**Kick-off: six-axis industrial robot arm, 6 kg**

Our dealers keep losing small fabrication shops that weld, glue and handle light parts on long frames. They need a six-axis arm that covers such a frame from one spot. We expect to build 300 a year. It is a middle-priced machine: cost matters, but not ahead of uptime.

**Duty**
- Payload 6 kg, with its centre up to 80 mm in front of the tool face and 80 mm off the tool axis.
- Reach 1,994 mm from the swivel axis to the wrist centre.
- Travel: swivel ±180°, shoulder 240°, elbow 190°, wrist roll ±180°, bend ±135°, twist ±360°.
- Speed: 170°/s on the first three axes, then 335, 335 and 500°/s.
- Repeatability ±0.1 mm.
- The 400 mm behind the wrist centre must pass between clamps 160 mm apart.
- Mass up to 200 kg, since many arms go on light pedestals.

**Surroundings**
- Floor mounting in a fenced cell with dust, spatter and splashes: IP54.
- Every axis holds when power drops, and the arm still knows its position afterwards.
- If the control fails, solid stops must catch the first three axes.

**Interfaces**
- Floor plate: M16 threads on a 250 mm square.
- Tool: ISO 9409-1-40-4-M6.
- Our existing cabinet: 200 V, 4 kW, with one power and one signal cable, each ending in a size 24B connector. A 6 mm air line at 6 bar must reach the elbow.

**Service**
A dealer's fitter must be able to change any motor, or the whole cable set, on site with hand tools, and find each axis's zero again without a measuring rig.

**Our shop**
We are a machine builder with a general machine shop. Tooling that needs thousands of parts to pay for itself is out. Fitters assemble by hand, with a small bench press as the only press.

The designer's answer:

**What a long reach does to 6 kg**

I call the axes J1 (swivel) to J6 (twist). The worst case is the arm stretched out level. With estimated link masses, J2 holds (23 x 0.3 + 21 x 0.8 + 11 x 1.5 + 3 x 1.85 + 6 x 1.97) x 9.81 = 565 N m, and J3 holds (21 x 0.06 + 11 x 0.75 + 3 x 1.1 + 6 x 1.23) x 9.81 = 198 N m. The payload is only a fifth of J2's load, so the weight of the links decides the design.

At the wrist the load's centre lies up to 197 mm from the bend axis. J5 therefore holds 6 x 9.81 x 0.197 = 11.6 N m, plus about 1.5 for the hand. J6 holds 6 x 9.81 x 0.08 = 4.7 N m.

**Splitting up 1,994 mm**

J2 stands 200 mm in front of J1 and 435 mm up. The lower arm is 740 mm long, the forearm's axis runs 130 mm above J3, and the wrist centre is 1,046 mm out. Stretched, that gives 200 + 740 + √(130² + 1,046²) = 1,994 mm.

The J3 motor could sit on the turret and work through a parallel link. Such a link falls flat within 180° of travel, and the elbow needs 190°. So the motor rides at the elbow, where its 6.3 kg costs J2 6.3 x 9.81 x 0.74 = 46 N m.

The lower arm stands on one side, 90 to 177 mm left of the middle, and the forearm stays in the swivel's plane. A forked arm would need a second bearing at each joint, while a cycloidal reducer's own bearing carries one side alone.

**Links that J2 can lift**

The lower arm, elbow and forearm are A356 castings in temper T6. The lower arm and elbow castings weigh about 20 kg together. In iron they would add some 34 kg and take the robot past 200 kg. The base and turret don't load J2, so they are iron.

The lower arm is a box 128 mm wide at its waist and 87 deep, with walls of 7 to 8 mm. J2's full peak of 1,960 N m bends it to about 1,960,000 x 64 / 6,300,000 = 20 MPa. The forearm tube, 86 mm outside and 76 inside, sees 612,000 x 43 / 1,048,000 = 25 MPa at J3's peak. Both are sized for stiffness.

Twelve M10 screws clamp the arm to J2. Each pulls about 38 kN, which is 358 MPa under its head and too much for the aluminium. A steel ring 5 mm thick spreads it.

**Motors and reducers**

| Axis | Motor, ratio | Top speed | Rated torque | Held load |
|---|---|---|---|---|
| J1 | 2 kW, 93.7 | 192°/s | 490 N m | none |
| J2 | 2 kW, 101 | 178°/s | 770 N m | 565 N m |
| J3 | 1 kW, 81 | 222°/s | 245 N m | 198 N m |
| J4 | 200 W, 81.8 | 367°/s | 36 N m | 13 N m |
| J5 | 100 W, 80 | 375°/s | 15 N m | 13 N m |
| J6 | 100 W, 50 | 600°/s | 10 N m | 4.7 N m |

J1 to J3 use cycloidal reducers and J4 to J6 strain-wave reducers. All six motors have brakes. J2's holds 13.7 x 101 = 1,384 N m.

**A swivel that turns past its own cables and stop**

A motor on J1's axis would push the cables outside, where they would have to wrap round the base. Instead the motor stands 97 mm off the axis and drives a hollow reducer through a 25-tooth pinion and a 72-tooth wheel. The cables rise through the middle in a steel tube lined with acetal. They twist over 0.8 m, so 180° becomes 225° a metre, in cable rated for 360.

A fixed post could not allow ±180°. A block 18 mm wide and a post 16 wide, meeting 135 mm from the axis, would stop J1 at about 173°. So the post is a dog that swings 31° each way between two buffered pins, and J1 stops at 182°.

**A slim wrist with its motors inside**

The J5 and J6 motors could sit at the elbow and work through nested shafts. That would save J3 only 1.6 x 9.81 x 0.85 = 13 N m and would fill the hollow J4. They lie crosswise in the fork instead, each with a belt under a side cover. The fork is 106 mm wide, or 138 over its covers.

A J6 motor in the hand would push the load out by the motor's 76 mm and add 4.5 N m to J5, which has 2 to spare. So J6 is driven by a cross shaft on the bend axis and a pair of mitre gears. Bending turns this train, and the controller must cancel that.

The hollow J4 reducer has no output bearing. A crossed roller bearing good for 1,250 N m carries the forearm, which asks an estimated 480 at J3's peak.

**Making 300 a year**

Sand casting suits the nine large shapes: a pattern pays at this volume and a die does not. It asks for 1.1 to 1.5° of draft on the main walls and usually 3 mm of stock on milled faces. One wrist cover serves both sides. Shafts, cartridges and bushes are turned, and the sheet parts are cut by laser. Only the J1 gears are hobbed and hardened. Motors, reducers, bearings, belts, mitre gears, seals and connectors are bought.

**Cables, air and sealing**

From the turret the harness runs in a 34 mm sleeve round the shoulder, through the lower arm and into the elbow. The air line ends there. Two leads go on through J4 to the wrist. Lip seals, O-rings, sealant and one gasket close the joints, and a battery board in the base keeps the encoders' counts.

**Assembly and a dealer's repair**

The turret is built with its reducer, set on the base and screwed from below. J2, the lower arm, the elbow, the tube and a bench-built wrist follow. Dowels at the wrist go into the tilting body and the tool flange, so no press force passes through the reducers there.

The J1 motor lifts out with its pinion. For J2 and J3 the fitter first props the arm, since its brake comes off with the motor. The next steps are to move the cable sleeve aside, take the plug from the middle of the arm's hub, catch the grease that runs out and reach the input gear's screw through that hole. Its 10 mm head passes the 10.5 mm hole, and the motor pulls out backwards. The harness has split grips and unplugs at the elbow. V grooves on every axis line up at zero.

**Check against the brief**

- Reach and travel: met, at 1,994 mm and ±180, 240, 190, ±180, ±135 and ±360°. Speeds: met, the closest being J2 at 178 against 170°/s.
- Payload and offset: met at rest on every axis. J5 is tightest, at 13 of 15 N m. Torques in motion are still to be calculated.
- Mass: met, estimated at 172 of 200 kg.
- Clamp gap of 160 mm: met, 138 mm across the covers and about 151 over the screw heads at the worst angle of roll.
- Floor, tool, connector and air interfaces: met, with M16 on a 250 mm square, four M6 on 40 mm, two 24B sockets and a 6 mm tube to the elbow.
- Holding without power: met on J1, which no weight turns, and on J2 and J3 by calculation (J3's brake holds 8.5 x 81 = 689 N m); the wrist brakes are to be tested. Position memory: met by the batteries.
- Repeatability: to be tested. Play of 0.16 mm in the J1 gears alone is 0.14 mm at full reach. That is most of the ±0.1 mm band, so these gears need less play before release.
- IP54: to be tested.
- Supply: to be tested. The motors' ratings total 5.4 kW, so they cannot all work at full power on 4 kW. The controller must therefore keep their total draw within 4 kW by easing the acceleration, which lengthens moves that load J1, J2 and J3 together. Whether the existing cabinet can do so has yet to be asked.
- Stops: fitted on J1 to J3, to be tested at full speed once the crash loads on J2's and J3's are known. J1's holds the drive's peak torque, at less than 200 MPa in the block's neck; after a crash at full speed its dog, block, pins and buffers are renewed. J4 to J6 rely on the controller.
- Service with hand tools and zero without a rig: met in the layout; the grooves' accuracy is to be tested.
- Bench press: not shown. Whether it can take the base and press in its 16 mm pins must be worked out.
- Cost: not costed.

Two more weak spots remain. Ordinary starts and stops ask an estimated 1,600 N m of tilt from the J1 bearing, which allows 1,764; weighed links must confirm this, or the acceleration must come down. The thick corners of the J2 motor's boss must be checked for porosity on the first casting.

design.py (build123d, millimetres) builds the pieces and their assembly, and ends with product, the parts list, where each made piece names the folder of its shop programs. Its other words: bodies: what moves as one, the first standing still; joins: how the copies of a body hold; joints: a tree, each at 0 in the pose drawn; stops: copies that meet at the end of a range; couples: gears, screws, belts and cables; followers: pushed along until they touch; cables: drawn only; order: each copy with the way it comes from, and how far; show: about six seconds of the product at work; stands: false if it is held, hung or bolted down; mounted: what a wall, door or bench holds; pushed: stays until it is moved on; yearly: how many are made in a year; spec: the ratings, loads, sizes and flows of such a product; drives: what moves each axis; tools: tool points with their payload; unit: two parts of one bought reducer or screw. Part 1 of 5:

FILE: design.py
"""Six-axis arm for 6 kg with a reach of 1,994 mm. It looks along -Y, and its left side is +X."""
import math
from functools import cache
from typing import NamedTuple

from build123d import *


# ---------------------------------------------------------------- axes
SHOULDER_OUT, SHOULDER_UP = 200, 435  # J2 from J1 and from the underside of the foot
ARM = 740  # J2 to J3
ELBOW_UP = 130  # J3 to J4
FOREARM = 1046  # J3 to the wrist centre, along J4
HAND = 100  # wrist centre to the tool face
SWIVEL = 9

# ---------------------------------------------------------------- shop sizes
STOCK = 3  # on cast faces that are machined
DRAFT, LEAST_DRAFT = 1.5, 1.1
PITCH = {3: 0.5, 4: 0.7, 5: 0.8, 6: 1, 8: 1.25, 10: 1.5, 12: 1.5, 16: 2}  # ISO 261 coarse; M12 x 1.5 for plugs and glands
TAP_DRILL = {3: 2.5, 4: 3.3, 5: 4.2, 6: 5, 8: 6.8, 10: 8.5, 12: 10.5, 16: 14}
CLEAR = {3: 3.4, 4: 4.5, 5: 5.5, 6: 6.6, 8: 9, 10: 11, 16: 18}  # ISO 273 medium
HEAD = {3: 5.5, 4: 7, 5: 8.5, 6: 10, 8: 13, 10: 16, 16: 24}  # ISO 4762
KEY = {3: 2.5, 4: 3, 5: 4, 6: 5, 8: 6, 10: 8, 16: 14}
DRILL_POINT = 140
SLIP = 0.04  # off a spigot that slides into its pilot bore
PRESS, TIGHT = 0.012, 0.02  # on a journal or pin, for k5 or m6, and off a seat, for N7 or P7
SLIDE, FLOAT = 0.02, 0.5  # play of a bearing ring that slides in its seat or on its journal, and its room along the axis


def polar(radius, angle, about=(0, 0)):
    return (about[0] + radius * math.cos(math.radians(angle)), about[1] + radius * math.sin(math.radians(angle)))


def circle_of(count, diameter, start=0, about=(0, 0)):
    return [polar(diameter / 2, start + 360 * k / count, about) for k in range(count)]


def swung(points, angle, about=(0, 0)):
    """Points of a link that has turned by an angle about its joint, which lies at about."""
    return [polar(math.hypot(u, v), math.degrees(math.atan2(v, u)) + angle, about) for u, v in points]


def corners(width, height, about=(0, 0)):
    return [(about[0] + a * width / 2, about[1] + b * height / 2) for a, b in ((1, 1), (-1, 1), (-1, -1), (1, -1))]


def way(side):
    """The unit vector of a side, such as "-X"."""
    return Vector(*((side[-1] == axis) * (-1 if side[0] == "-" else 1) for axis in "XYZ"))


def plane(axis, level):
    """The sketch plane square to an axis; its coordinates are the two other axes, in the order x, y, z."""
    return {"X": Plane.YZ.offset(level), "Y": Plane.XZ.offset(-level), "Z": Plane.XY.offset(level)}[axis[-1]]


def spot(side, level, at=(0, 0)):
    """A place on that plane, with its z toward the side."""
    return Location(Plane(plane(side, level).from_local_coords(at), x_dir=plane(side, 0).x_dir, z_dir=way(side)))


def disc(diameter, at=(0, 0)):
    with BuildSketch(mode=Mode.PRIVATE) as sketch:
        with Locations(at):
            Circle(diameter / 2)
    return sketch.sketch


def panel(u0, u1, v0, v1, radius=0):
    """A rectangle between four limits with round corners; half its height as the radius makes it an oblong."""
    with BuildSketch(mode=Mode.PRIVATE) as sketch:
        with Locations(((u0 + u1) / 2, (v0 + v1) / 2)):
            if 2 * radius == v1 - v0:
                SlotOverall(u1 - u0, v1 - v0)
            elif radius:
                RectangleRounded(u1 - u0, v1 - v0, radius)
            else:
                Rectangle(u1 - u0, v1 - v0)
    return sketch.sketch


def outline(points, radius=0):
    """A polygon with round corners; a third number gives a corner a radius of its own."""
    flat = [tuple(p[:2]) for p in points]
    left = sum(a[0] * b[1] - a[1] * b[0] for a, b in zip(flat, flat[1:] + flat[:1])) > 0
    with BuildSketch(mode=Mode.PRIVATE) as sketch:
        Polygon(*(flat if left else flat[::-1]), align=None)
        for p in points:
            if r := p[2] if len(p) > 2 else radius:
                fillet(sketch.vertices().sort_by_distance((p[0], p[1], 0))[0], r)
    return sketch.sketch


def octagon(width, corner, at=(0, 0), radius=0):
    a, b = width / 2, width / 2 - corner
    return outline([(at[0] + u, at[1] + v) for u, v in ((a, b), (b, a), (-b, a), (-a, b), (-a, -b), (-b, -a), (b, -a), (a, -b))], radius)


def pad(axis, sketch, start, end, draft=0, edge=0, mode=Mode.ADD):
    """Extrudes a sketch along an axis from start to end, with draft, and rounds its far edge."""
    along = way(axis) * (1 if end > start else -1)
    face = (plane(axis, start) * sketch).face()
    with BuildPart(mode=Mode.PRIVATE) as feature:
        extrude(face if face.normal_at().dot(along) > 0 else -face, abs(end - start), taper=draft)
        if edge:
            fillet(feature.faces().sort_by(Axis((0, 0, 0), along))[-1].edges(), edge)
    add(feature.part, mode=mode)


def split_pad(axis, sketch, parting, low, high, edge=0, mode=Mode.ADD):
    """A pad that is widest at the parting and has draft both ways."""
    with BuildPart(mode=Mode.PRIVATE) as feature:
        for end in (low, high):
            pad(axis, sketch, parting, end, LEAST_DRAFT, edge)
    add(feature.part, mode=mode)


def turned(axis, profile, at=(0, 0), mode=Mode.ADD):
    """Revolves a profile of (radius, level) points about an axis through at."""
    place = spot("+" + axis, 0, at)
    revolve(place * (Plane.XZ * outline(profile)), Axis(place.position, way(axis)), mode=mode)


def ring(axis, outer, inner, start, end, at=(0, 0), mode=Mode.ADD):
    turned(axis, [(inner / 2, start), (outer / 2, start), (outer / 2, end), (inner / 2, end)], at, mode)


def blend(part, radius):
    """Rounds the edges that the last feature made where it meets the rest."""
    fillet(part.edges(Select.NEW), radius)


class Facing(NamedTuple):
    """A plane cut over limits (u0, u1, v0, v1), by a cutter that comes from the side named."""
    name: str
    side: str
    level: float
    limits: tuple
    stock: float = STOCK


class Seat(NamedTuple):
    """A bore (size: its diameter) or pocket (width, height, corner radius). lead: the chamfer of a fit. rim: the width to clear, where the middle is open."""
    name: str
    side: str
    places: list
    size: float | tuple
    top: float
    floor: float
    lead: float = 0
    rim: float = 0


class Spigot(NamedTuple):
    """A face of diameter outer at level, milled round a spigot of diameter d that ends at top."""
    name: str
    side: str
    d: float
    outer: float
    top: float
    level: float
    lead: float = 0.8


class BackFace(NamedTuple):
    """The far side of a flange, cut down to diameter d by a disc cutter."""
    name: str
    side: str
    d: float
    outer: float
    level: float


class LeadIn(NamedTuple):
    """A cone of 30 degrees, so wide at the mouth of a bore of diameter d, through which an O-ring enters."""
    name: str
    side: str
    d: float
    level: float
    wide: float = 1.5


class Mark(NamedTuple):
    """A V groove of 90 degrees from start to end; an axis is at zero when two of them lie in line."""
    name: str
    side: str
    level: float
    start: tuple
    end: tuple
    depth: float = 1


class Holes(NamedTuple):
    """kind: "drill" or "flat" (a counterbore) of diameter d, "ream" to H7, "tap" with thread Md. Blind taps and reamed holes are drilled deeper. frame: slants them."""
    name: str
    side: str
    places: list
    d: float
    top: float
    depth: float
    kind: str = "drill"
    through: bool = False
    frame: Location = Location()

    @property
    def drill(self):
        return {"tap": TAP_DRILL.get(self.d), "ream": round(self.d - 0.2, 1)}.get(self.kind, self.d)

    @property
    def drilled(self):
        pitch = PITCH.get(self.d, 0)
        return self.depth + {"tap": 2 * pitch, "ream": 1, "drill": 0.5 * self.through}.get(self.kind, 0)


def cut_of(f):
    """What a feature takes away, at each of its places."""
    out, places = way(f.side).dot(Vector(1, 1, 1)), [Location()]
    with BuildPart(mode=Mode.PRIVATE) as cutter:
        if isinstance(f, Facing):
            pad(f.side[1], panel(*f.limits), f.level, f.level + out * (f.stock + 1))
        elif isinstance(f, BackFace):
            ring(f.side[1], f.outer + 2, f.d, f.level, f.level - out * 8)
        elif isinstance(f, Spigot):
            r, far = f.d / 2, f.outer / 2 + 2
            turned(f.side[1], [(r, f.level), (far, f.level), (far, f.top + out), (r - f.lead - 1, f.top + out), (r, f.top - out * f.lead)])
        elif isinstance(f, LeadIn):
            deep = f.level - out * (f.wide + 1) / math.tan(math.radians(30))
            turned(f.side[1], [(0, f.level + out), (f.d / 2 + f.wide, f.level + out), (f.d / 2 + f.wide, f.level), (f.d / 2 - 1, deep), (0, deep)])
        elif isinstance(f, Mark):
            start, end = (spot(f.side, f.level + out, at).position for at in (f.start, f.end))
            with BuildSketch(Plane((start + end) / 2, x_dir=end - start, z_dir=-way(f.side))):
                SlotCenterToCenter((end - start).length, 2 * (f.depth + 1))
            extrude(amount=f.depth + 0.96, taper=45)
        else:
            places = [getattr(f, "frame", Location()) * spot(f.side, f.top, at) for at in f.places]
            if isinstance(f, Holes):
                r, core = f.d / 2, f.drill / 2
                point = 0 if f.kind == "flat" else core / math.tan(math.radians(DRILL_POINT / 2))
                deeper = [(core, -f.depth), (core, -f.drilled)] if f.kind in ("tap", "ream") else []
                turned("Z", [(0, 0.5), (r, 0.5), (r, -f.depth if deeper else -f.drilled), *deeper, (0, -f.drilled - point)])
            elif isinstance(f.size, tuple):
                w, h, r = f.size
                pad("Z", panel(-w / 2, w / 2, -h / 2, h / 2, r), 0.5, -abs(f.top - f.floor))
            else:
                r, deep = f.size / 2, abs(f.top - f.floor)
                mouth = [(r + f.lead, 0.5), (r + f.lead, 0), (r, -f.lead)] if f.lead else [(r, 0.5)]
                turned("Z", [(0, 0.5), *mouth, (r, -deep), (0, -deep)])
    return [place * cutter.part for place in places]


def machine(features):
    """Cuts faces, seats, marks and holes into the piece that is being built."""
    if features:
        add([cut for f in features for cut in cut_of(f)], mode=Mode.SUBTRACT)


class Round(NamedTuple):
    """A turned piece. outside, inside: (diameter, from, to) with rising levels, diameter 0 where it is solid; grooves likewise. Edges are chamfered; nose: (level, rise, length) of the cone that leads a seal's lip on."""
    axis: str
    outside: list
    inside: list = ()
    grooves: list = ()
    edge: float = 0.5
    nose: tuple = (None, 0, 0)

    def contour(self, steps, out):
        """(radius, level) along the outside (out = 1) or the bore (out = -1)."""
        points = []
        for k, (d, start, end) in enumerate(steps):
            for level, other, inward in ((start, k - 1, 1), (end, k + 1, -1)):
                rise = out * (d - steps[other][0]) / 2 if 0 <= other < len(steps) else math.inf
                c = (rise if rise < 0.4 else min(self.edge, rise / 2)) if rise > 0 and d else 0  # a slight step is a lead-in cone
                c, along = self.nose[1:] if c and out > 0 and level == self.nose[0] else (c, 1 if rise < 0.4 else c)
                points += [(round(d / 2 - out * c, 4), level), (d / 2, level + inward * along)][::inward] if c else [(round(d / 2, 4), level)]
        return list(dict.fromkeys(points))

    def build(self):
        bore = self.inside or [(0, self.outside[0][1], self.outside[-1][2])]
        turned(self.axis, self.contour(self.outside, 1) + self.contour(bore, -1)[::-1])
        for d, start, end in self.grooves:
            ring(self.axis, d + 12, d, start, end, mode=Mode.SUBTRACT)


def machined(blank, features=()):
    """A turned blank with its holes and flats."""
    with BuildPart() as part:
        blank.build()
        machine(features)
    return part.part


def folded(points, thickness):
    """The section of a strip whose underside runs through points; all bends fold up, with an inside radius of one thickness."""
    ways = [(Vector(b) - Vector(a)).normalized() for a, b in zip(points, points[1:])]
    ups = [Vector(-w.Y, w.X) for w in (ways[0], *ways, ways[-1])]
    inner = [Vector(p) + (a + b) * (thickness / (1 + a.dot(b))) for p, a, b in zip(points, ups, ups[1:])]
    bent = [0 < k < len(points) - 1 for k in range(len(points))]
    return outline([(*p, 2 * thickness * b) for p, b in zip(points, bent)] + [(p.X, p.Y, thickness * b) for p, b in zip(inner, bent)][::-1])


def half_tooth(module, teeth, radius, backlash):
    """Half the angle of a 20 degree involute tooth at a radius, in radians."""
    involute = lambda a: math.tan(a) - a
    pressure, pitch = math.radians(20), module * teeth / 2
    return (math.pi * module / 2 - backlash) / (2 * pitch) + involute(pressure) - involute(math.acos(min(pitch * math.cos(pressure) / radius, 1)))


def spur_teeth(module, teeth, backlash):
    """The outline of a spur gear, with a tooth on +X."""
    pitch = module * teeth / 2
    low, tip = max(pitch * math.cos(math.radians(20)), pitch - 0.9 * module), pitch + module
    radii = [low + (tip - low) * k / 4 for k in range(5)]
    flank = lambda turn, sign: [polar(r, turn + sign * math.degrees(half_tooth(module, teeth, r, backlash))) for r in radii]
    edges = []
    for k in range(teeth):
        turn, step = 360 * k / teeth, 360 / teeth
        rising, falling, following = flank(turn, -1), flank(turn, 1), flank(turn + step, -1)
        edges += [Edge.make_spline([Vector(p) for p in rising]), Edge.make_three_point_arc(rising[-1], polar(tip, turn), falling[-1]),
                  Edge.make_spline([Vector(p) for p in falling[::-1]]), Edge.make_three_point_arc(falling[0], polar(pitch - 1.25 * module, turn + step / 2), following[0])]
    return Face(Wire(edges))


def drilled(side, places, d, start, end):
    """Plain holes in a bought part."""
    machine([Holes("", side, places, d, start, abs(end - start), "flat")])


# ---------------------------------------------------------------- servo motors
BIG_FLANGE, BIG_PILOT, BIG_PCD, BIG_SHAFT, BIG_SHAFT_LENGTH, BIG_PLATE = 130, 110, 145, 22, 55, 12  # the usual 130 mm servo flange
BIG_FRAME, ELBOW_FRAME, BRAKE_LENGTH, ENCODER_LENGTH, ENCODER_D = 136, 114, 22, 20, 76
SMALL_FLANGE, SMALL_PILOT, SMALL_PCD, SMALL_PLATE = 60, 50, 70, 6  # 60 mm servo flange

# ---------------------------------------------------------------- base
FOOT, FOOT_THICK, RELIEF, RELIEF_WIDTH, ANCHORS = 300, 20, 3, 128, 250
DRUM_D, DRUM_TOP, BASE_TOP_D, BASE_TOP, BASE_WALL = 266, 108, 220, 150, 8
BASE_DECK = 128  # underside of the wall that carries J1
BATTERY_BOX_WIDTH, BATTERY_BOX_TOP, BATTERY_FACE = 148, 119, -FOOT / 2
PLUG_BOX_WIDTH, PLUG_BOX_FRONT, PLUG_FACE, PLUG_BOX_TOP = 268, 198, 294, 186
NECK_WIDTH, NECK_TOP = 130, 128
DOG_AT, DOG_WIDE, DOG_SWING, DOG_PIN_OUT = (0, 186), 16, 31, 40  # stops J1 at 182 degrees each way
DOG_PIN, DOG_PIN_DEEP, DOG_BUFFER = (16, 40), 24, (30, 14)  # hardened pins in polyurethane rings, which are renewed after a crash
DOG_PINS = [(side * x, y) for x, y in [polar((DOG_WIDE + DOG_BUFFER[0]) / 2, DOG_SWING, polar(DOG_PIN_OUT, DOG_SWING - 90, DOG_AT))] for side in (-1, 1)]
J1_CARRIER_D, J1_CARRIER_SEAT, J1_BORE = 150, 146, 54
J1_CARRIER_SCREWS, J1_CASE_SCREWS, TUBE_SCREWS = circle_of(9, 118, 10), circle_of(8, 204, 22.5), circle_of(4, 68, 45)
J1_DOWEL, J1_DOWEL_AT, J1_MARK_ANGLE = (10, 24), polar(59, 30), 141  # the dowel clocks the carrier
J1_INLET, J1_INLET_FACE, J1_GREASE_WAY = (62, 138), 108, (24, 62)  # new grease enters under the reducer and rises through it
BOTTOM_D, BOTTOM_SEAT, BOTTOM_SCREWS = 251, 8, circle_of(6, 240, 30)
BASE_PINS = [(-105, 174), (105, 174)]
BATTERY_MIDDLE, PLUG_MIDDLE = 62, 96
BATTERY_SCREWS = corners(130, 96, (0, BATTERY_MIDDLE))
PLUG_PLATE_SCREWS = corners(232, 140, (0, PLUG_MIDDLE))
HAN_SCREWS, FRAME_FACE, FRAME_MIDDLE, EARTH_AT = (130, 32), PLUG_BOX_FRONT + 18, 77, (-86, 130)  # Han 24B pattern; cable frame and earth screw in the box
FRAME_SCREWS = corners(*HAN_SCREWS, (0, FRAME_MIDDLE))
BASE_TAPS = [
    Holes("battery plate screws", "-X", BATTERY_SCREWS, 5, BATTERY_FACE, 11, "tap"),
    Holes("cable frame and earth screw", "+Y", [*FRAME_SCREWS, EARTH_AT], 5, FRAME_FACE, 10, "tap"),
    Holes("J1 grease inlet", "+X", [J1_INLET], 12, J1_INLET_FACE, 13, "tap"),
    Holes("inlet passage", "+X", [J1_INLET], 8, J1_INLET_FACE - 16, J1_INLET_FACE - 16 - J1_GREASE_WAY[0] + 2),
    Holes("rise of the inlet passage", "+Z", [J1_GREASE_WAY], 6, J1_CARRIER_SEAT, J1_CARRIER_SEAT - J1_INLET[1]),
]
BASE_CUTS = [
    Facing("feet", "-Z", 0, (-FOOT / 2 - 5, FOOT / 2 + 5, -FOOT / 2 - 5, FOOT / 2 + 5)),
    Facing("rear foot", "-Z", 0, (-PLUG_BOX_WIDTH / 2 - 10, PLUG_BOX_WIDTH / 2 + 10, PLUG_FACE - 50, PLUG_FACE + 10)),
    Seat("seat of the bottom plate", "-Z", [(0, 0)], BOTTOM_D + 1, -STOCK, BOTTOM_SEAT, rim=20),
    Holes("bottom plate screws", "-Z", BOTTOM_SCREWS, 4, BOTTOM_SEAT, 8, "tap"),
    Seat("seat of the carrier screws", "-Z", [(0, 0)], 140, BASE_DECK - STOCK, BASE_DECK, rim=50),
    LeadIn("O-ring of the cable tube", "-Z", J1_BORE, BASE_DECK),
    Holes("locating pins", "-Z", BASE_PINS, 8, RELIEF, FOOT_THICK - RELIEF + 1, "ream", True),
    Holes("anchors", "-Z", corners(ANCHORS, ANCHORS), CLEAR[16], 0, FOOT_THICK, through=True),
    Holes("cable tube screws", "-Z", TUBE_SCREWS, 5, BASE_DECK, 12, "tap"),
    Facing("top", "+Z", BASE_TOP, (-115, 115, -115, PLUG_BOX_FRONT)),
    Seat("pilot of the J1 carrier", "+Z", [(0, 0)], J1_CARRIER_D, BASE_TOP, J1_CARRIER_SEAT, 0.8, 55),
    Seat("bore of the cable tube", "+Z", [(0, 0)], J1_BORE, J1_CARRIER_SEAT, BASE_DECK - 1, 0.5, 6),
    Holes("carrier screws", "+Z", J1_CARRIER_SCREWS, CLEAR[10], J1_CARRIER_SEAT, J1_CARRIER_SEAT - BASE_DECK, through=True),
    Holes("carrier dowel", "+Z", [J1_DOWEL_AT], J1_DOWEL[0], J1_CARRIER_SEAT, J1_DOWEL[1] / 2, "ream"),
    Seat("face of the grease inlet", "+Z", [(J1_INLET_FACE + 11, J1_INLET[0])], (22, 56, 10), BASE_TOP, J1_INLET[1] - 14),
    Mark("zero of J1", "+Z", BASE_TOP, polar(104, J1_MARK_ANGLE), polar(124, J1_MARK_ANGLE)),
    Holes("anchor seats", "+Z", corners(ANCHORS, ANCHORS), 30, FOOT_THICK, 1, "flat"),
    Holes("dog pivot", "+Z", [DOG_AT], 8, BASE_TOP, 16, "tap"),
    Holes("dog pins", "+Z", DOG_PINS, DOG_PIN[0] - TIGHT, BASE_TOP, DOG_PIN_DEEP, "ream"),  # P7, for pins of m6
    Facing("battery plate face", "-X", BATTERY_FACE, (-FOOT / 2 - 5, FOOT / 2 + 5, -5, BATTERY_BOX_TOP + 5)),
    Facing("connector plate face", "+Y", PLUG_FACE, (-PLUG_BOX_WIDTH / 2 - 10, PLUG_BOX_WIDTH / 2 + 10, -5, PLUG_BOX_TOP + 5), 5),
    Holes("connector plate screws", "+Y", PLUG_PLATE_SCREWS, 5, PLUG_FACE, 11, "tap"),
]


@cache
def base_outside():
    half, box = FOOT / 2, PLUG_BOX_WIDTH / 2
    with BuildPart() as part:
        turned("Z", [(0, RELIEF), (DRUM_D / 2, RELIEF), (DRUM_D / 2 - 2.5, DRUM_TOP, 20), (BASE_TOP_D / 2 - 1, BASE_TOP + STOCK), (0, BASE_TOP + STOCK)])
        pad("Z", panel(-half - 2, half, -half, half, 6), RELIEF, FOOT_THICK, DRAFT, 2)
        blend(part, 5)
        pad("Z", panel(BATTERY_FACE - STOCK - 1, -80, -BATTERY_BOX_WIDTH / 2 - 2, BATTERY_BOX_WIDTH / 2 + 2, 7), RELIEF, BATTERY_BOX_TOP, LEAST_DRAFT, 3)
        blend(part, 5)
        pad("Z", panel(-NECK_WIDTH / 2, NECK_WIDTH / 2, 80, PLUG_BOX_FRONT + 20, 10), RELIEF, NECK_TOP, DRAFT, 6)
        blend(part, 5)
        pad("Z", panel(-box, box, PLUG_BOX_FRONT, PLUG_FACE + 5, 9), RELIEF, PLUG_BOX_TOP, LEAST_DRAFT, 5)
        blend(part, 5)
        pad("X", outline([(PLUG_BOX_FRONT - 5, PLUG_BOX_TOP - 26), (PLUG_BOX_FRONT + 32, PLUG_BOX_TOP + 4), (PLUG_BOX_FRONT - 5, PLUG_BOX_TOP + 4)]), -box, box, mode=Mode.SUBTRACT)
        pad("Z", panel(-box - 4, box + 4, half - 10, PLUG_BOX_FRONT + 14, 6), RELIEF, FOOT_THICK - 1, DRAFT, 2)
        blend(part, 5)
        pad("Z", panel(-NECK_WIDTH / 2 - 3, NECK_WIDTH / 2 + 3, 140, PLUG_BOX_FRONT + 12, 10), RELIEF, BASE_TOP + STOCK, LEAST_DRAFT)  # carries the stop dog
        pad("Z", panel(-98, -72, 56, 80, 5), BATTERY_BOX_TOP - 19, BASE_TOP + STOCK, 3)  # zero mark of J1
        blend(part, 5)
        for x, y in corners(half + RELIEF_WIDTH / 2, half + RELIEF_WIDTH / 2):
            size = (half - RELIEF_WIDTH / 2) / 2
            pad("Z", panel(x - size, x + size, y - size, y + size, 6), RELIEF, -STOCK, DRAFT)
        pad("Z", panel(-box, box, PLUG_FACE - 40, PLUG_FACE + 5, 9), RELIEF, -STOCK, DRAFT)
        for x, y in J1_CASE_SCREWS:  # scallops round the cone
            turned("Z", [(0, BASE_TOP - 15), (9, BASE_TOP - 14), (15, BASE_TOP + 5), (0, BASE_TOP + 5)], (x * 1.18, y * 1.18), Mode.SUBTRACT)
        pad("Z", panel(80, J1_INLET_FACE + 4, J1_INLET[0] - 16, J1_INLET[0] + 12, 9), DRUM_TOP - 30, BASE_TOP + STOCK, LEAST_DRAFT)  # boss of the grease inlet, which stands whole in the scallop beside it
    return part.part


@cache
def base_room():
    """The hollow of the base, run out through its openings."""
    r, w = DRUM_D / 2 - BASE_WALL, BASE_WALL
    with BuildPart() as part:
        turned("Z", [(0, -30), (r - 12, -30), (r - 11, 14), (r - 1, 24, 8), (r - 2.5, DRUM_TOP - 3, 12), (r - 16, BASE_DECK + 2, 8), (80, BASE_DECK + 2), (74, BASE_DECK - STOCK),
                     (J1_BORE / 2 - STOCK, BASE_DECK - STOCK), (J1_BORE / 2 - STOCK - 1, BASE_TOP + 30), (0, BASE_TOP + 30)])
        pad("X", panel(-56, 56, 22, 102, 10), -100, BATTERY_FACE - 30)
        pad("Y", panel(-NECK_WIDTH / 2 + w + 2, NECK_WIDTH / 2 - w - 2, RELIEF + w + 3, NECK_TOP - w - 2, 10), 100, PLUG_BOX_FRONT + 20)
        pad("Y", panel(-PLUG_BOX_WIDTH / 2 + w + 2, PLUG_BOX_WIDTH / 2 - w - 2, RELIEF + w, PLUG_BOX_TOP - 2 * w, 18), PLUG_FACE - 18, PLUG_BOX_FRONT + w + 2, edge=16)
        pad("Y", panel(-104, 104, 36, 156, 12), PLUG_FACE - 20, PLUG_FACE + 35)
        for boss in (*(panel(x - 8, x + 8, FRAME_MIDDLE - 25, FRAME_MIDDLE + 25, 6) for x in (-HAN_SCREWS[0] / 2, HAN_SCREWS[0] / 2)), disc(16, EARTH_AT)):
            pad("Y", boss, FRAME_FACE, PLUG_BOX_FRONT, -5, mode=Mode.SUBTRACT)
    return part.part


def make_base():
    with BuildPart() as part:
        add(base_outside())
        add(base_room(), mode=Mode.SUBTRACT)
        machine(BASE_CUTS + BASE_TAPS)
    return part.part


# ---------------------------------------------------------------- turret
J2 = (-SHOULDER_OUT, SHOULDER_UP)
SKIRT_D, SKIRT_BOTTOM, DECK_BOTTOM, DECK_TOP, DOME_D, DOME_TOP = 236, 163, 220, 246, 204, 272
LUG_OUT, LUG_ROWS = 163, ((-135, -85), (70, 120))  # the whole robot is lifted by these; the M8 eye bears the turret alone
LUG_HOLES = [(x, y) for x in (13 - LUG_OUT, LUG_OUT - 13) for y in (-115, 95)]
J1_MODULE, J1_PINION, J1_WHEEL = 2, 25, 72
J1_MOTOR_ANGLE, J1_MOTOR_FACE = 198, 316
J1_MOTOR = polar(J1_MODULE * (J1_PINION + J1_WHEEL) / 2, J1_MOTOR_ANGLE)
J1_FLANGE_D, J1_FLANGE_LOW, J1_FLANGE_HIGH, J1_SPIGOT_D = 222, 165, 185, 182
J1_CEILING, J1_BEARING, J1_SEAL = 254, (65, 85, 10), (50, 65, 8)  # 6813 and DIN 3760
RING_D, RING_BACK, RING_FACE, RING_TOP, J2_MOTOR_FACE = 232, 12, 78, SHOULDER_UP + 120, -24
J2_SPIGOT_D, J2_SPIGOT_END = 190, 52
INPUT_SEAL, INPUT_WALL = (40, 55, 8), (14, 28)  # DIN 3760, and its wall behind the motor's face
J2_CASE_SCREWS = circle_of(16, 204, 11.25, J2)
GUSSET_FOOT, GUSSET_KNEE, GUSSET_WALL = (-178, DECK_BOTTOM), polar(RING_D / 2 - 0.5, 218, J2), 15
EYE_AT, EYE_SEAT = (26, -128), 552
STOP_TOP, STOP_Y, STOP_SCREWS = DECK_BOTTOM - 2, (-147, -123), [(-34, -135), (34, -135)]
STOP_DOWEL, STOP_DOWEL_AT, STOP_BACKING = (12, 30), (0, sum(STOP_Y) / 2), 174  # a dowel and a pad on the skirt take the blow on the stop block
J2_STOP, STOP_PIN_UP, STOP_SLEEVE = -93, 194, (44, 24, 20)  # backward, the sleeve on the arm's stop pin meets a horn on the upright
J2_BUFFER, J2_BUFFER_AT = (32, 15), Pos(109, -170, 268) * Rot(45, 0, 0)  # forward, the arm's flank meets this buffer at 153 degrees
RING_PLUG, RING_PLUG_FACE, BOSS_PLUG, BOSS_PLUG_FACE = (42, SHOULDER_UP + 47), -313, (-5, SHOULDER_UP - 25), -270
DRAIN_TURN = J2[0] - 31  # where the drain's passage turns into the motor's room
J1_VENT, J1_VENT_SEAT, J1_OUTLET, J1_OUTLET_SEAT = (0, 70), DOME_TOP - 2, (8, 232), 126  # for grease
GUARD_FACE, GUARD_SCREWS = 10, [(-128, 286), (-128, 312)]
ENTRY_FACE, ENTRY_SCREWS = DOME_TOP + 10, corners(40, 62)  # where the cables leave J1
CLAMP_AT, CLAMP_TURN, CLAMP_HOLES = (132, -58), 45, [(-28, 0), (28, 0)]  # aims the harness out of the arm's plane as it leaves the turret
ENTRY_SEAT = Seat("face of the cable entry", "+Z", [(0, 0)], 100, ENTRY_FACE + STOCK + 2, ENTRY_FACE)
TURRET_TAPS = [Holes("cable entry screws", "+Z", ENTRY_SCREWS, 4, ENTRY_FACE, 9, "tap"), Holes("buffer of J2", "+Z", [(0, 0)], 8, 0, 14, "tap", frame=J2_BUFFER_AT)]
TURRET_CUTS = [
    Facing("skirt", "-Z", SKIRT_BOTTOM, (-122, 122, -122, 122)),
    Seat("room of the J1 flange", "-Z", [(0, 0)], J1_FLANGE_D + 1, SKIRT_BOTTOM, J1_FLANGE_HIGH, rim=28),
    Seat("pilot of the J1 case", "-Z", [(0, 0)], J1_SPIGOT_D, J1_FLANGE_HIGH, 212, 0.8, 8),
    Seat("ceiling of the gear room", "-Z", [(0, 0)], 100, J1_CEILING - STOCK, J1_CEILING, rim=30),
    Seat("seat of the wheel's bearing", "-Z", [(0, 0)], J1_BEARING[1] + SLIDE, J1_CEILING, J1_CEILING + J1_BEARING[2] + FLOAT, 0.5, 22),
    Seat("relief of the inner ring", "-Z", [(0, 0)], 78, J1_CEILING + J1_BEARING[2] + FLOAT, J1_CEILING + 12, rim=18),
    Seat("seat of the tube's seal", "-Z", [(0, 0)], J1_SEAL[1], J1_CEILING + 12, J1_CEILING + 20, 0.8, 12),
    Holes("J1 case screws", "-Z", J1_CASE_SCREWS, 10, J1_FLANGE_HIGH, 23, "tap"),
    Seat("backing of the stop block", "-Z", [(0, STOP_Y[1] - 11)], (60, 22, 10), STOP_BACKING, STOP_TOP - STOCK),
    Seat("seat of the stop block", "-Z", [(0, STOP_Y[1] - 20)], (116, 40, 11), STOP_TOP - STOCK, STOP_TOP),
    Holes("stop block screws", "-Z", STOP_SCREWS, 8, STOP_TOP, 18, "tap"),
    Holes("stop block dowel", "-Z", [STOP_DOWEL_AT], STOP_DOWEL[0], STOP_TOP, STOP_DOWEL[1] / 2, "ream"),
    Mark("zero of J1", "-Z", SKIRT_BOTTOM, polar(108, J1_MARK_ANGLE), polar(121, J1_MARK_ANGLE), 1.5),
    Holes("transport lugs", "-Z", LUG_HOLES, CLEAR[8], DECK_BOTTOM, DECK_TOP - DECK_BOTTOM, through=True),
    Facing("J1 motor face", "+Z", J1_MOTOR_FACE, (J1_MOTOR[0] - 70, J1_MOTOR[0] + 68, J1_MOTOR[1] - 68, J1_MOTOR[1] + 70)),
    Seat("pilot of the J1 motor", "+Z", [J1_MOTOR], BIG_PILOT, J1_MOTOR_FACE, J1_MOTOR_FACE - 7, 0.8, 28),
    Holes("J1 motor screws", "+Z", circle_of(4, BIG_PCD, 45, J1_MOTOR), 8, J1_MOTOR_FACE, 21, "tap", True),
    Holes("seat of the J1 grease vent", "+Z", [J1_VENT], 20, J1_VENT_SEAT + 4, 4, "flat"),
    Holes("J1 grease vent", "+Z", [J1_VENT], 12, J1_VENT_SEAT, 16, "tap", True),
    Holes("seat of the eye bolt", "+Z", [EYE_AT], 22, EYE_SEAT + 2, 2, "flat"),
    Holes("eye bolt", "+Z", [EYE_AT], 8, EYE_SEAT, 16, "tap"),
    Holes("harness clamp screws", "+Z", swung(CLAMP_HOLES, CLAMP_TURN, CLAMP_AT), 8, DECK_TOP, 14, "tap"),
    Mark("zero of J2", "+Z", RING_TOP, (RING_FACE - 20, J2[0]), (RING_FACE + 5, J2[0]), 1.5),
    Facing("end of the gated lug", "+X", LUG_OUT, (LUG_ROWS[1][0] - 7, LUG_ROWS[1][1] + 7, DECK_BOTTOM - 5, DECK_TOP + 5), 5),
    Holes("seat of the J1 grease outlet", "+X", [J1_OUTLET], 20, J1_OUTLET_SEAT + 2, 2, "flat"),
    Holes("J1 grease outlet", "+X", [J1_OUTLET], 12, J1_OUTLET_SEAT, 13, "tap"),
    Holes("J1 outlet passage", "+X", [J1_OUTLET], 8, J1_OUTLET_SEAT - 14, 27, through=True),
    Facing("ring face", "+X", RING_FACE, (-SHOULDER_OUT - 122, -SHOULDER_OUT + 122, SHOULDER_UP - 122, SHOULDER_UP + 128), 5),
    Seat("pilot of the J2 case", "+X", [J2], J2_SPIGOT_D, RING_FACE, J2_SPIGOT_END - 2, 0.8, 8),
    Holes("J2 case screws", "+X", J2_CASE_SCREWS, 8, RING_FACE, 18, "tap"),
    Facing("J2 motor face", "-X", J2_MOTOR_FACE, (-SHOULDER_OUT - 75, -SHOULDER_OUT + 72, SHOULDER_UP - 67, SHOULDER_UP + 72)),
    Seat("pilot of the J2 motor", "-X", [J2], BIG_PILOT, J2_MOTOR_FACE, J2_MOTOR_FACE + 7, 0.8, 12),
    Seat("room of the motor's hub", "-X", [J2], 70, J2_MOTOR_FACE + INPUT_WALL[0] - STOCK, J2_MOTOR_FACE + INPUT_WALL[0], rim=16),
    Seat("seat of the J2 seal", "-X", [J2], INPUT_SEAL[1], J2_MOTOR_FACE + INPUT_WALL[0], J2_MOTOR_FACE + INPUT_WALL[0] + INPUT_SEAL[2], 0.8, 8),
    Holes("J2 motor screws", "-X", circle_of(4, BIG_PCD, 45, J2), 8, J2_MOTOR_FACE, 18, "tap"),
    Holes("mouth of the drain", "-X", [(DRAIN_TURN, BOSS_PLUG[1])], 6, J2_MOTOR_FACE + INPUT_WALL[0] - STOCK, 9),
    Holes("guard screws", "-X", GUARD_SCREWS, 5, GUARD_FACE, 12, "tap"),
    Holes("seat of the grease outlet", "-Y", [RING_PLUG], 20, RING_PLUG_FACE, 4, "flat"),
    Holes("grease outlet", "-Y", [RING_PLUG], 12, RING_PLUG_FACE + 4, 13, "tap"),
    Holes("outlet passage", "-Y", [RING_PLUG], 8, RING_PLUG_FACE + 18, 28, through=True),
    Holes("seat of the drain", "-Y", [BOSS_PLUG], 20, BOSS_PLUG_FACE, 4, "flat"),
    Holes("drain of the motor's room", "-Y", [BOSS_PLUG], 12, BOSS_PLUG_FACE + 4, 13, "tap"),
    Holes("drain passage", "-Y", [BOSS_PLUG], 6, BOSS_PLUG_FACE + 20, DRAIN_TURN - BOSS_PLUG_FACE - 19),
    Holes("earth point", "-Y", [(-9, SHOULDER_UP - 54)], 5, BOSS_PLUG_FACE, 8, "tap"),
    Holes("seat of the transport lock", "-Y", [(44, 363)], 20, -299, 16, "flat"),
    Holes("transport lock", "-Y", [(44, 363)], 8, -283, 12, "tap"),
]


@cache
def turret_outside():
    (y, z), r = J2, RING_D / 2
    knee_in, foot_in = (GUSSET_KNEE[0] + GUSSET_WALL * 1.3, GUSSET_KNEE[1]), (GUSSET_FOOT[0] + GUSSET_WALL * 1.3, DECK_BOTTOM)
    (a, b), (c, d) = LUG_ROWS
    with BuildPart() as part:
        # front wall and gusset
        pad("X", outline([GUSSET_FOOT, GUSSET_KNEE, knee_in, foot_in]), -100, RING_FACE - 2)
        pad("Y", outline([(-110, DECK_BOTTOM - 5), (-84, DECK_BOTTOM - 5), (-84, DECK_TOP), (-44, GUSSET_KNEE[1] + 1), (-110, GUSSET_KNEE[1] + 1)]), -320, -140, mode=Mode.SUBTRACT)
        # outer wall and rear rib of the upright
        pad("X", outline([GUSSET_FOOT, GUSSET_KNEE, J2, polar(RING_D / 2 - 1, 15, J2), (-40, DECK_TOP - 1), (-40, DECK_BOTTOM)]), RING_FACE - 2, RING_FACE - 18)
        pad("X", outline([polar(RING_D / 2 - 2, 10, J2), (-42, DECK_TOP - 2), (-58, DECK_TOP - 2), polar(RING_D / 2 - 14, 0, J2)]), RING_FACE - 10, 32, edge=3)
        face = STOP_SLEEVE[0] / 2  # the horn that stops J2 backward
        horn = swung([(face, RING_D / 2 - 10), (face, STOP_PIN_UP + 18), (face + 20, STOP_PIN_UP + 18)], J2_STOP, J2)
        pad("X", outline([horn[0], (*horn[1], 4), (*horn[2], 6), (-70, 322)]), RING_FACE - 2, RING_FACE - 18)
        # shoulder ring, its rim, and the boss of the J2 motor
        turned("X", [(0, RING_FACE + STOCK), (r, RING_FACE + STOCK), (r, RING_BACK, 4), (r - 10, RING_BACK, 3), (r - 13, RING_BACK + 10, 4), (0, RING_BACK + 10)], J2)
        pad("X", octagon(BIG_FLANGE + 4, 12, J2, 5), RING_BACK + 11, J2_MOTOR_FACE - STOCK, DRAFT)
        blend(part, 5)
        pad("Y", outline([(RING_BACK + 12, z + 60), (-14, z + 60), (RING_BACK, z + r - 4), (RING_BACK + 12, z + r - 4)]), y - 12, y + 12)
        for side in (1, -1):
            pad("Z", outline([(RING_BACK + 12, y + side * 60), (2, y + side * 60), (RING_BACK + 1, y + side * (r - 6)), (RING_BACK + 12, y + side * (r - 6))]), z - 6, z + 10)
        pad("X", panel(y - 24, y + 24, z + r - 9, RING_TOP, 3), RING_FACE + STOCK, RING_BACK - 1)
        pad("Z", disc(28, EYE_AT), z + 70, EYE_SEAT + 2)
        pad("Y", panel(RING_PLUG[0] - 22, RING_PLUG[0] + 18, RING_PLUG[1] - 15, RING_PLUG[1] + 15, 5), y - 92, RING_PLUG_FACE, 3, 2)
        pad("Y", panel(RING_PLUG[0] - 10, RING_PLUG[0] + 16, z + 10, z + 24, 3), y - 105, y - r - 1.5, 10)
        pad("Y", panel(J2_MOTOR_FACE - STOCK, RING_BACK + 11, z - 62, z - 8, 4), y - 55, BOSS_PLUG_FACE, edge=2)
        # deck with its four lugs
        deck = outline([(-84, GUSSET_FOOT[0]), (-106, a, 12), (-LUG_OUT, a), (-LUG_OUT, b), (-132, b, 12), (-132, c, 12), (-LUG_OUT, c), (-LUG_OUT, d), (-70, d + 6, 40), (70, d + 6, 40),
                        (LUG_OUT + 2, d), (LUG_OUT + 2, c), (128, c, 12), (128, CLAMP_AT[1] + 36, 12), (LUG_OUT, CLAMP_AT[1] + 36), (LUG_OUT, a), (100, a, 12), (RING_FACE - 2, GUSSET_FOOT[0])], 6)
        pad("Z", deck, DECK_BOTTOM, DECK_TOP, DRAFT, 2.5)
        turned("Z", [(0, SKIRT_BOTTOM - STOCK), (SKIRT_D / 2 - 0.5, SKIRT_BOTTOM - STOCK), (SKIRT_D / 2 + 1, DECK_BOTTOM - 4), (SKIRT_D / 2 + 4, DECK_BOTTOM), (0, DECK_BOTTOM)])
        pad("Z", panel(-50, 50, -158, -110, 10), DECK_BOTTOM, STOP_TOP - STOCK, DRAFT)
        pad("Z", panel(-18, 18, STOP_Y[1] - 4, -110, 4), DECK_BOTTOM, STOP_BACKING, DRAFT)
        x, *seat = J2_BUFFER_AT.position  # bracket of the buffer
        pad("X", outline([*swung([(-17, 0), (17, 0)], 45, seat), (-122, DECK_TOP + 4), (-122, DECK_BOTTOM + 4), (-156, DECK_BOTTOM + 4)], 2), RING_FACE - 10, x + 16)
        turned("Z", [(0, DECK_TOP - 1), (DOME_D / 2 + 4, DECK_TOP - 1), (DOME_D / 2, DECK_TOP + 4), (DOME_D / 2 - 1, DOME_TOP - 4, 4), (54, DOME_TOP + 2, 6), (46, ENTRY_FACE + STOCK, 3), (0, ENTRY_FACE + STOCK)])
        # column and flange of the J1 motor
        turned("Z", [(0, DECK_TOP - 8), (41, DECK_TOP - 8), (43, J1_MOTOR_FACE - 32, 10), (58, J1_MOTOR_FACE - 17), (0, J1_MOTOR_FACE - 17)], J1_MOTOR)
        pad("Z", disc(72, J1_MOTOR), DECK_BOTTOM + 1, DECK_BOTTOM - 12, 25, 3)
        blend(part, 5)
        pad("Z", octagon(BIG_FLANGE + 2, 9, J1_MOTOR, 4), J1_MOTOR_FACE + STOCK, J1_MOTOR_FACE - 18, edge=2)
        pad("Z", panel(J1_MOTOR[0] - 58, J1_MOTOR[0] - 30, J1_MOTOR[1] - 9, J1_MOTOR[1] + 9, 4), J1_MOTOR_FACE - 17, DECK_BOTTOM + 4)
        blend(part, 2)
        pad("Z", panel(GUARD_FACE, RING_FACE - 10, GUARD_SCREWS[0][0] - 9, GUARD_SCREWS[0][0] + 9, 4), DECK_TOP - 1, z - 85)
    return part.part


@cache
def turret_rooms():
    """The gear room of J1 and the grease room of J2, run out through their openings."""
    x = J2_MOTOR_FACE
    with BuildPart() as gears:
        turned("Z", [(0, SKIRT_BOTTOM - 35), (J1_FLANGE_D / 2 - 5, SKIRT_BOTTOM - 35), (J1_FLANGE_D / 2 - STOCK, J1_FLANGE_HIGH - STOCK), (J1_SPIGOT_D / 2 - STOCK, J1_FLANGE_HIGH - STOCK),
                     (J1_SPIGOT_D / 2 - STOCK, J1_CEILING + 4, 8), (54, J1_CEILING + 4, 4), (48, J1_CEILING - STOCK), (28, J1_CEILING - STOCK), (27, DOME_TOP + 22), (0, DOME_TOP + 22)])
        turned("Z", [(0, DECK_BOTTOM - 4), (22, DECK_BOTTOM - 4), (22, DECK_BOTTOM), (31, DECK_BOTTOM + 4), (31, J1_MOTOR_FACE + 30), (0, J1_MOTOR_FACE + 30)], J1_MOTOR)
    with BuildPart() as grease:
        turned("X", [(0, x - 30), (47, x - 30), (47, x + INPUT_WALL[0] - STOCK, 3), (23, x + INPUT_WALL[0] - STOCK), (23, x + INPUT_WALL[1]), (52, x + INPUT_WALL[1], 6), (54, RING_BACK + 22, 6),
                     (J2_SPIGOT_D / 2 - STOCK, RING_BACK + 22, 6), (J2_SPIGOT_D / 2 - STOCK, RING_FACE + 30), (0, RING_FACE + 30)], J2)
    return gears.part, grease.part


def make_turret():
    with BuildPart() as part:
        add(turret_outside())
        add(turret_rooms(), mode=Mode.SUBTRACT)
        machine([*TURRET_CUTS, ENTRY_SEAT, *TURRET_TAPS])
    return part.part


# ---------------------------------------------------------------- lower arm (from J2)
HUB_D, HEAD_D, WAIST, WAIST_UP = 244, 152, 128, 420
ARM_INNER, ARM_OUTER, ARM_PARTING, ARM_WALL, ARM_EDGE = 90, 177, 134, 7, 8
HUB_INNER, HEAD_OUTER, HUB_RECESS_D = 117, 148, 232
J2_OUTPUT_D, J2_OUTPUT_FACE, J3_OUTPUT_D, J3_OUTPUT_FACE = 160, 120, 94, 97
HUB_FLOOR, HEAD_FLOOR, WASHER_RING = 140, 113, 5  # a steel ring spreads the screws' load on each floor
J2_OUTPUT_SCREWS, J3_OUTPUT_SCREWS = circle_of(12, 130, 15), circle_of(9, 74, 10, (0, ARM))
J2_DOWEL, J2_DOWEL_AT, J3_DOWEL, J3_DOWEL_AT = (10, 30), (65, 0), (8, 24), (0, -37)  # clock the arm on both reducers
ARM_WINDOWS, WINDOW_END = ((134, 256), (506, 640)), 116  # for the harness
SIGHT_HOLE, SIGHT_D, STOP_BOSS, STOP_PIN_FLOOR = 377, 38, 82, 92
ARM_EARTH, ARM_EARTH_SEAT = (0, 236), 106  # inside the lower window
J2_MARK_PAD, J3_MARK_PAD, J3_MARK = (ARM_INNER - 4, 124, 142), (ARM_INNER - 7, 631, 651), 12  # x of the face, and z from and to
STOP_PAD, REAR_PAD = 38, (80, 96)  # height of the stop pads of J3, and how far the rear one reaches in x and y
COVER_SCREWS = corners(84, 218, (0, 381))
FRONT_PAD, LOW_PAD, HIGH_PAD = (143, 233, -78), (146, -2, -125), (103, 637, -88)  # x, z, and the y of the face
ARM_CLAMPS = [(-96, -10), (96, -10), (REAR_PAD[1] - 9, HIGH_PAD[1])]  # hold the casting on its fixture

ARM_CUTS = [
    Holes("fixture holes", "+X", ARM_CLAMPS, CLEAR[5], HUB_FLOOR, HUB_FLOOR - REAR_PAD[0] + 1, through=True),
    Seat("recess of the J2 reducer", "-X", [(0, 0)], J2_OUTPUT_D + 20, HUB_INNER - STOCK, HUB_INNER),
    Seat("pilot of the J2 output", "-X", [(0, 0)], J2_OUTPUT_D, HUB_INNER, J2_OUTPUT_FACE, 0.8),
    Seat("face at J3", "-X", [(0, ARM)], HEAD_D + 18, ARM_INNER - 1, ARM_INNER + STOCK),
    Seat("pilot of the J3 output", "-X", [(0, ARM)], J3_OUTPUT_D, ARM_INNER + STOCK, J3_OUTPUT_FACE, 0.8),
    Seat("face of the stop boss", "-X", [(0, STOP_PIN_UP)], STOP_SLEEVE[0] + 6, STOP_BOSS - 2, STOP_BOSS),
    Seat("socket of the stop pin", "-X", [(0, STOP_PIN_UP)], STOP_SLEEVE[1], STOP_BOSS, STOP_PIN_FLOOR, 0.5),
    Holes("stop pin screw", "-X", [(0, STOP_PIN_UP)], 10, STOP_PIN_FLOOR, 20, "tap"),
    Mark("zero of J2", "-X", J2_MARK_PAD[0], (0, J2_MARK_PAD[1] - 2), (0, J2_MARK_PAD[2] - 4), 1.5),
    Mark("zero of J3", "-X", J3_MARK_PAD[0], (J3_MARK, J3_MARK_PAD[1] + 4), (J3_MARK, J3_MARK_PAD[2] + 2), 1.5),
    Holes("gauge holes of J3", "-X", [(J3_MARK + dy, sum(J3_MARK_PAD[1:]) / 2) for dy in (-8, 8)], 4, J3_MARK_PAD[0], 8, "tap"),
    Seat("seat of the J2 output screws", "+X", [(0, 0)], 156, HUB_FLOOR + STOCK, HUB_FLOOR),
    Seat("seat of the J3 output screws", "+X", [(0, ARM)], 94, HEAD_FLOOR + STOCK, HEAD_FLOOR),
    Seat("face of the gauge pad", "+X", [(LOW_PAD[2] - 12, LOW_PAD[1])], (24, 64, 9), LOW_PAD[0] + 15, ARM_PARTING - 5),
    Holes("J2 output screws", "+X", J2_OUTPUT_SCREWS, CLEAR[10], HUB_FLOOR, HUB_FLOOR - J2_OUTPUT_FACE, through=True),
    Holes("J3 output screws", "+X", J3_OUTPUT_SCREWS, CLEAR[8], HEAD_FLOOR, HEAD_FLOOR - J3_OUTPUT_FACE, through=True),
    Holes("J2 dowel", "+X", [J2_DOWEL_AT], J2_DOWEL[0], HUB_FLOOR, HUB_FLOOR - J2_OUTPUT_FACE + 1, "ream", True),
    Holes("J3 dowel", "+X", [(J3_DOWEL_AT[0], ARM + J3_DOWEL_AT[1])], J3_DOWEL[0], HEAD_FLOOR, HEAD_FLOOR - J3_OUTPUT_FACE + 1, "ream", True),
    Seat("seat of the earth terminal", "+X", [ARM_EARTH], 24, ARM_EARTH_SEAT + 2, ARM_EARTH_SEAT),
    Holes("earth screw", "+X", [ARM_EARTH], 5, ARM_EARTH_SEAT, 10.5, "tap"),
    Holes("J2 grease inlet", "+X", [(0, 0)], 12, HUB_FLOOR, HUB_FLOOR - J2_OUTPUT_FACE + 3.5, "tap", True),
    Holes("J3 grease inlet", "+X", [(0, ARM)], 12, HEAD_FLOOR, HEAD_FLOOR - J3_OUTPUT_FACE + 3.5, "tap", True),
    Holes("cable cover screws", "+X", COVER_SCREWS, 5, ARM_OUTER, 10.5, "tap"),
    Holes("accessory pad", "-Y", [FRONT_PAD[:2]], 10, FRONT_PAD[2], 21, "tap", True),
    Holes("gauge holes of J2", "-Y", [(LOW_PAD[0], LOW_PAD[1] + dz) for dz in (-8, 8)], 4, LOW_PAD[2], 8, "tap"),
    Holes("stop pad of J3", "-Y", [(HIGH_PAD[0], HIGH_PAD[1] + dz) for dz in (-9, 9)], 6, HIGH_PAD[2], 10, "tap"),
]


def arm_outline(inset=0):
    """Two hubs, joined by a hollow arc on each side; the lower hub runs out through a flank."""
    hub, head, waist = HUB_D / 2 - inset, HEAD_D / 2 - inset, WAIST / 2 - inset
    leave, reach = polar(hub, 22), polar(head, -5, (0, ARM))
    with BuildSketch(mode=Mode.PRIVATE) as sketch:
        with BuildLine() as side:
            low = CenterArc((0, 0), hub, -90, 112)
            flank = Spline(leave, (76 - inset, 195), (waist, WAIST_UP), reach, tangents=(low % 1, polar(1, 85)))
            CenterArc((0, ARM), head, -5, 95)
            mirror(side.line, Plane.YZ)
        make_face()
    return sketch.sketch


@cache
def arm_outside():
    with BuildPart() as part:
        for end in (ARM_INNER - 5, ARM_OUTER + 5):
            loft([plane("X", ARM_PARTING) * arm_outline(), plane("X", end) * arm_outline(1.3)], ruled=True)
        front = outline([(HUB_INNER, -140), (HUB_INNER, 15, 120), (ARM_INNER, 118, 120), (ARM_INNER, 830), (HEAD_OUTER - 2, 830), (HEAD_OUTER + 2, 735, 300), (ARM_OUTER, 610, 300), (ARM_OUTER, -45, 150), (HEAD_OUTER + 6, -140)])
        pad("Y", front, -150, 150, mode=Mode.INTERSECT)
        rims = [e for e in part.edges() if abs(e.center().X - ARM_PARTING) > 2 and sum(abs(f.normal_at(e @ 0.5).X) > 0.5 for f in part.faces() if any(e.is_same(k) for k in f.edges())) == 1]
        fillet(rims, ARM_EDGE)
        pad("X", disc(HUB_RECESS_D), HUB_INNER, ARM_INNER - 5, -DRAFT, mode=Mode.SUBTRACT)
        pad("X", disc(J2_OUTPUT_D + 14), HUB_INNER, HUB_INNER - STOCK, 3)
        for z, d, floor, seat in ((0, HUB_D - 40, HUB_FLOOR, 150), (ARM, HEAD_D - 30, HEAD_FLOOR, 88)):  # pockets of the screw heads
            turned("X", [(0, floor + STOCK), (seat / 2, floor + STOCK), (seat / 2 + 2, floor - 1), (d / 2 - 2, floor - 1, 6), (d / 2, ARM_OUTER + 5), (0, ARM_OUTER + 5)], (0, z), Mode.SUBTRACT)
        pad("X", disc(STOP_SLEEVE[0], (0, STOP_PIN_UP)), ARM_INNER + 1, STOP_BOSS - 2, 3)
        blend(part, 3)
        pad("X", panel(-8, 8, *J2_MARK_PAD[1:], 3), ARM_INNER + 6, J2_MARK_PAD[0], 3, 1)
        pad("X", panel(J3_MARK - 18, J3_MARK + 18, *J3_MARK_PAD[1:], 4), ARM_INNER + 1, J3_MARK_PAD[0], 3, 1.5)
        split_pad("X", outline([polar(r, angle) for r, angles in ((HUB_D / 2 + 5, range(240, 266, 5)), (HUB_RECESS_D / 2 + 1, range(265, 239, -5))) for angle in angles]), ARM_PARTING, HUB_INNER - 12, ARM_PARTING + 6)  # lip on the hub
        pad("X", disc(16, (-72, 112)), ARM_INNER + 8, ARM_INNER - 4, 3, 2)
        for (x, z, y), stock in ((FRONT_PAD, 0), (LOW_PAD, 2)):
            split_pad("X", panel(y - stock, y + 16, z - 18, z + 18, 4), ARM_PARTING, min(x - 15, ARM_PARTING - 4), x + 14, 3)
        for y0, y1, x in ((HIGH_PAD[2], -60, ARM_INNER - 1), (60, REAR_PAD[1], REAR_PAD[0])):  # stop pads of J3
            split_pad("X", panel(y0, y1, HIGH_PAD[1] - STOP_PAD / 2, HIGH_PAD[1] + STOP_PAD / 2, 5), ARM_PARTING, x, ARM_PARTING + 3, 2)
        pad("Z", outline([(HIGH_PAD[0] + 14, -92), (ARM_PARTING + 4, -92), (ARM_PARTING + 4, -73)]), HIGH_PAD[1] - 21, HIGH_PAD[1] + 21, mode=Mode.SUBTRACT)
    return part.part


@cache
def arm_room():
    """The hollow of the beam, run out through its windows."""
    with BuildPart() as part:
        pad("X", arm_outline(ARM_WALL + 1), ARM_INNER + ARM_WALL, ARM_OUTER - ARM_WALL)
        pad("Y", outline([(ARM_INNER + ARM_WALL, 132), (ARM_INNER + ARM_WALL, 655), (ARM_OUTER - 18, 655), (ARM_OUTER - ARM_WALL - 1, 600, 200), (ARM_OUTER - ARM_WALL - 1, 132)], 8), -150, 150, mode=Mode.INTERSECT)
        for y, z in COVER_SCREWS:
            pad("X", disc(20, (y, z)), ARM_OUTER, ARM_OUTER - 17, 5, 3, mode=Mode.SUBTRACT)
        for at, d, top in (((0, STOP_PIN_UP), 30, STOP_PIN_FLOOR + 30), (ARM_EARTH, 18, ARM_EARTH_SEAT + 2)):
            pad("X", disc(d, at), ARM_INNER, top, 5, 2, mode=Mode.SUBTRACT)
        for low, high in ARM_WINDOWS:
            pad("X", panel(-27, 27, low, high, 20), ARM_OUTER - 25, ARM_OUTER + 25)
        pad("X", panel(-26, 26, WINDOW_END, ARM_WINDOWS[0][0] + 40, 24), ARM_OUTER - 20, ARM_OUTER + 25)
        pad("X", disc(SIGHT_D, (0, SIGHT_HOLE)), ARM_INNER + 15, ARM_INNER - 25)
    return part.part


def make_lower_arm():
    with BuildPart() as part:
        add(arm_outside())
        add(arm_room(), mode=Mode.SUBTRACT)
        machine(ARM_CUTS)
    return part.part


# ---------------------------------------------------------------- elbow (from J3)
J4 = (0, ELBOW_UP)
ELBOW_DRUM_D, ELBOW_FACE, J3_MOTOR_FACE = 164, 88, 0
BOX_RIGHT, BOX_LEFT, BOX_FRONT, BOX_REAR, BOX_BOTTOM, BOX_TOP, BOX_WALL = -66, 68, -98, 94, 70, 202, 7
BARREL_D, NOSE = 129, -205
J3_FLANGE_D, J3_FLANGE_SEAT, J3_SPIGOT_D, J3_CASE_SCREWS = 133, 62, 113, circle_of(16, 123, 11.25)
J4_BEARING, J4_BEARING_SEAT, J4_SEAL = (55, 120, 15), -180, (95, 120, 8)  # crossed roller bearing for 1,250 N m, of which the forearm asks 480, and DIN 3760
J4_TAIL_BEARING, J4_TAIL_WALL = (40, 52, 7), (-104, -90)  # 6808
J4_CASE_D, J4_CASE_SEAT, J4_SPIGOT_D, J4_WALL, J4_CASE_SCREWS = 116, -158, 84, -136, circle_of(8, 105, 22.5, J4)
J4_MOTOR, J4_MOTOR_FACE, J4_PLATE = (-59, ELBOW_UP), -36, 10
ELBOW_COVER_SCREWS = corners(166, 52, (-2, 134))
J4_PLATE_SCREWS = [(J4_MOTOR_FACE - J4_PLATE / 2, ELBOW_UP + dz) for dz in (-41, 41)]
JUNCTION_PLATE, JUNCTION_WINDOW, JUNCTION_MIDDLE, JUNCTION_SCREWS = (96, 100), (70, 74), (4, 138), corners(84, 88)  # on the rear wall; the harness ends at its sockets
ELBOW_INLET, INLET_FACE, TOP_PAD = (18, 156), 80, 217
J3_OUTLET, J3_OUTLET_SEAT, J3_DRAIN, J3_DRAIN_SEAT = (33, 0), 80, (12, -25), 73  # for grease
ELBOW_EARTH = (10, 178)  # under the cover
ELBOW_EAR = (85, 32)  # ties the leads of J3
DRUM_RIB = -86
# The lugs of J3 are set out as they stand on the arm's pads, 3 degrees past the range, each behind a polyurethane buffer
J3_BUFFER, J3_BUFFER_X, LUG_ENDS = (20, 6), 101, (40, 112)
FRONT_SEAT, REAR_SEAT, LUG_DRAFT = HIGH_PAD[2] - J3_BUFFER[1], HIGH_PAD[1] + STOP_PAD / 2 - ARM + J3_BUFFER[1], (J3_BUFFER_X - LUG_ENDS[0]) * math.tan(math.radians(LEAST_DRAFT))
J3_STOPS = {83: ((FRONT_SEAT - 22, FRONT_SEAT + LUG_DRAFT, -117, -78), spot("+Y", FRONT_SEAT, (J3_BUFFER_X, HIGH_PAD[1] - ARM))),
            -113: ((75, 98, REAR_SEAT - LUG_DRAFT, -46), spot("-Z", REAR_SEAT, (J3_BUFFER_X, 86)))}
J3_BUFFERS = [Rot(-angle, 0, 0) * seat for angle, (_, seat) in J3_STOPS.items()]
ELBOW_TAPS = [Holes("J4 case screws", "-Y", J4_CASE_SCREWS, 5, J4_CASE_SEAT, 15, "tap"), *(Holes("buffer of J3", "+Z", [(0, 0)], 6, 0, 11, "tap", frame=at) for at in J3_BUFFERS)]
ELBOW_CLAMPS = [Holes("fixture holes", "+X", [(y, TOP_PAD - 7) for y in (-70, 32)], 7, 48, 96, through=True), Holes("ear", "+X", [ELBOW_EAR], CLEAR[6], 12, 15, through=True)]
ELBOW_CUTS = [
    Facing("drum face", "+X", ELBOW_FACE, (-88, 88, -88, 76)),
    Seat("room of the J3 flange", "+X", [(0, 0)], J3_FLANGE_D + 3, ELBOW_FACE, J3_FLANGE_SEAT, rim=18),
    Seat("pilot of the J3 case", "+X", [(0, 0)], J3_SPIGOT_D, J3_FLANGE_SEAT, 38, 0.8, 8),
    Holes("J3 case screws", "+X", J3_CASE_SCREWS, 5, J3_FLANGE_SEAT, 16, "tap"),
    Seat("face of the harness inlet", "+X", [ELBOW_INLET], 72, INLET_FACE + STOCK, INLET_FACE, rim=22),
    Holes("inlet screws", "+X", circle_of(4, 56, 45, ELBOW_INLET), 4, INLET_FACE, 9, "tap"),
    Facing("cover face", "-X", BOX_RIGHT, (BOX_FRONT - 4, BOX_REAR + 4, BOX_BOTTOM - 4, BOX_TOP + 4)),
    Holes("cover screws", "-X", ELBOW_COVER_SCREWS, 4, BOX_RIGHT, 10, "tap"),
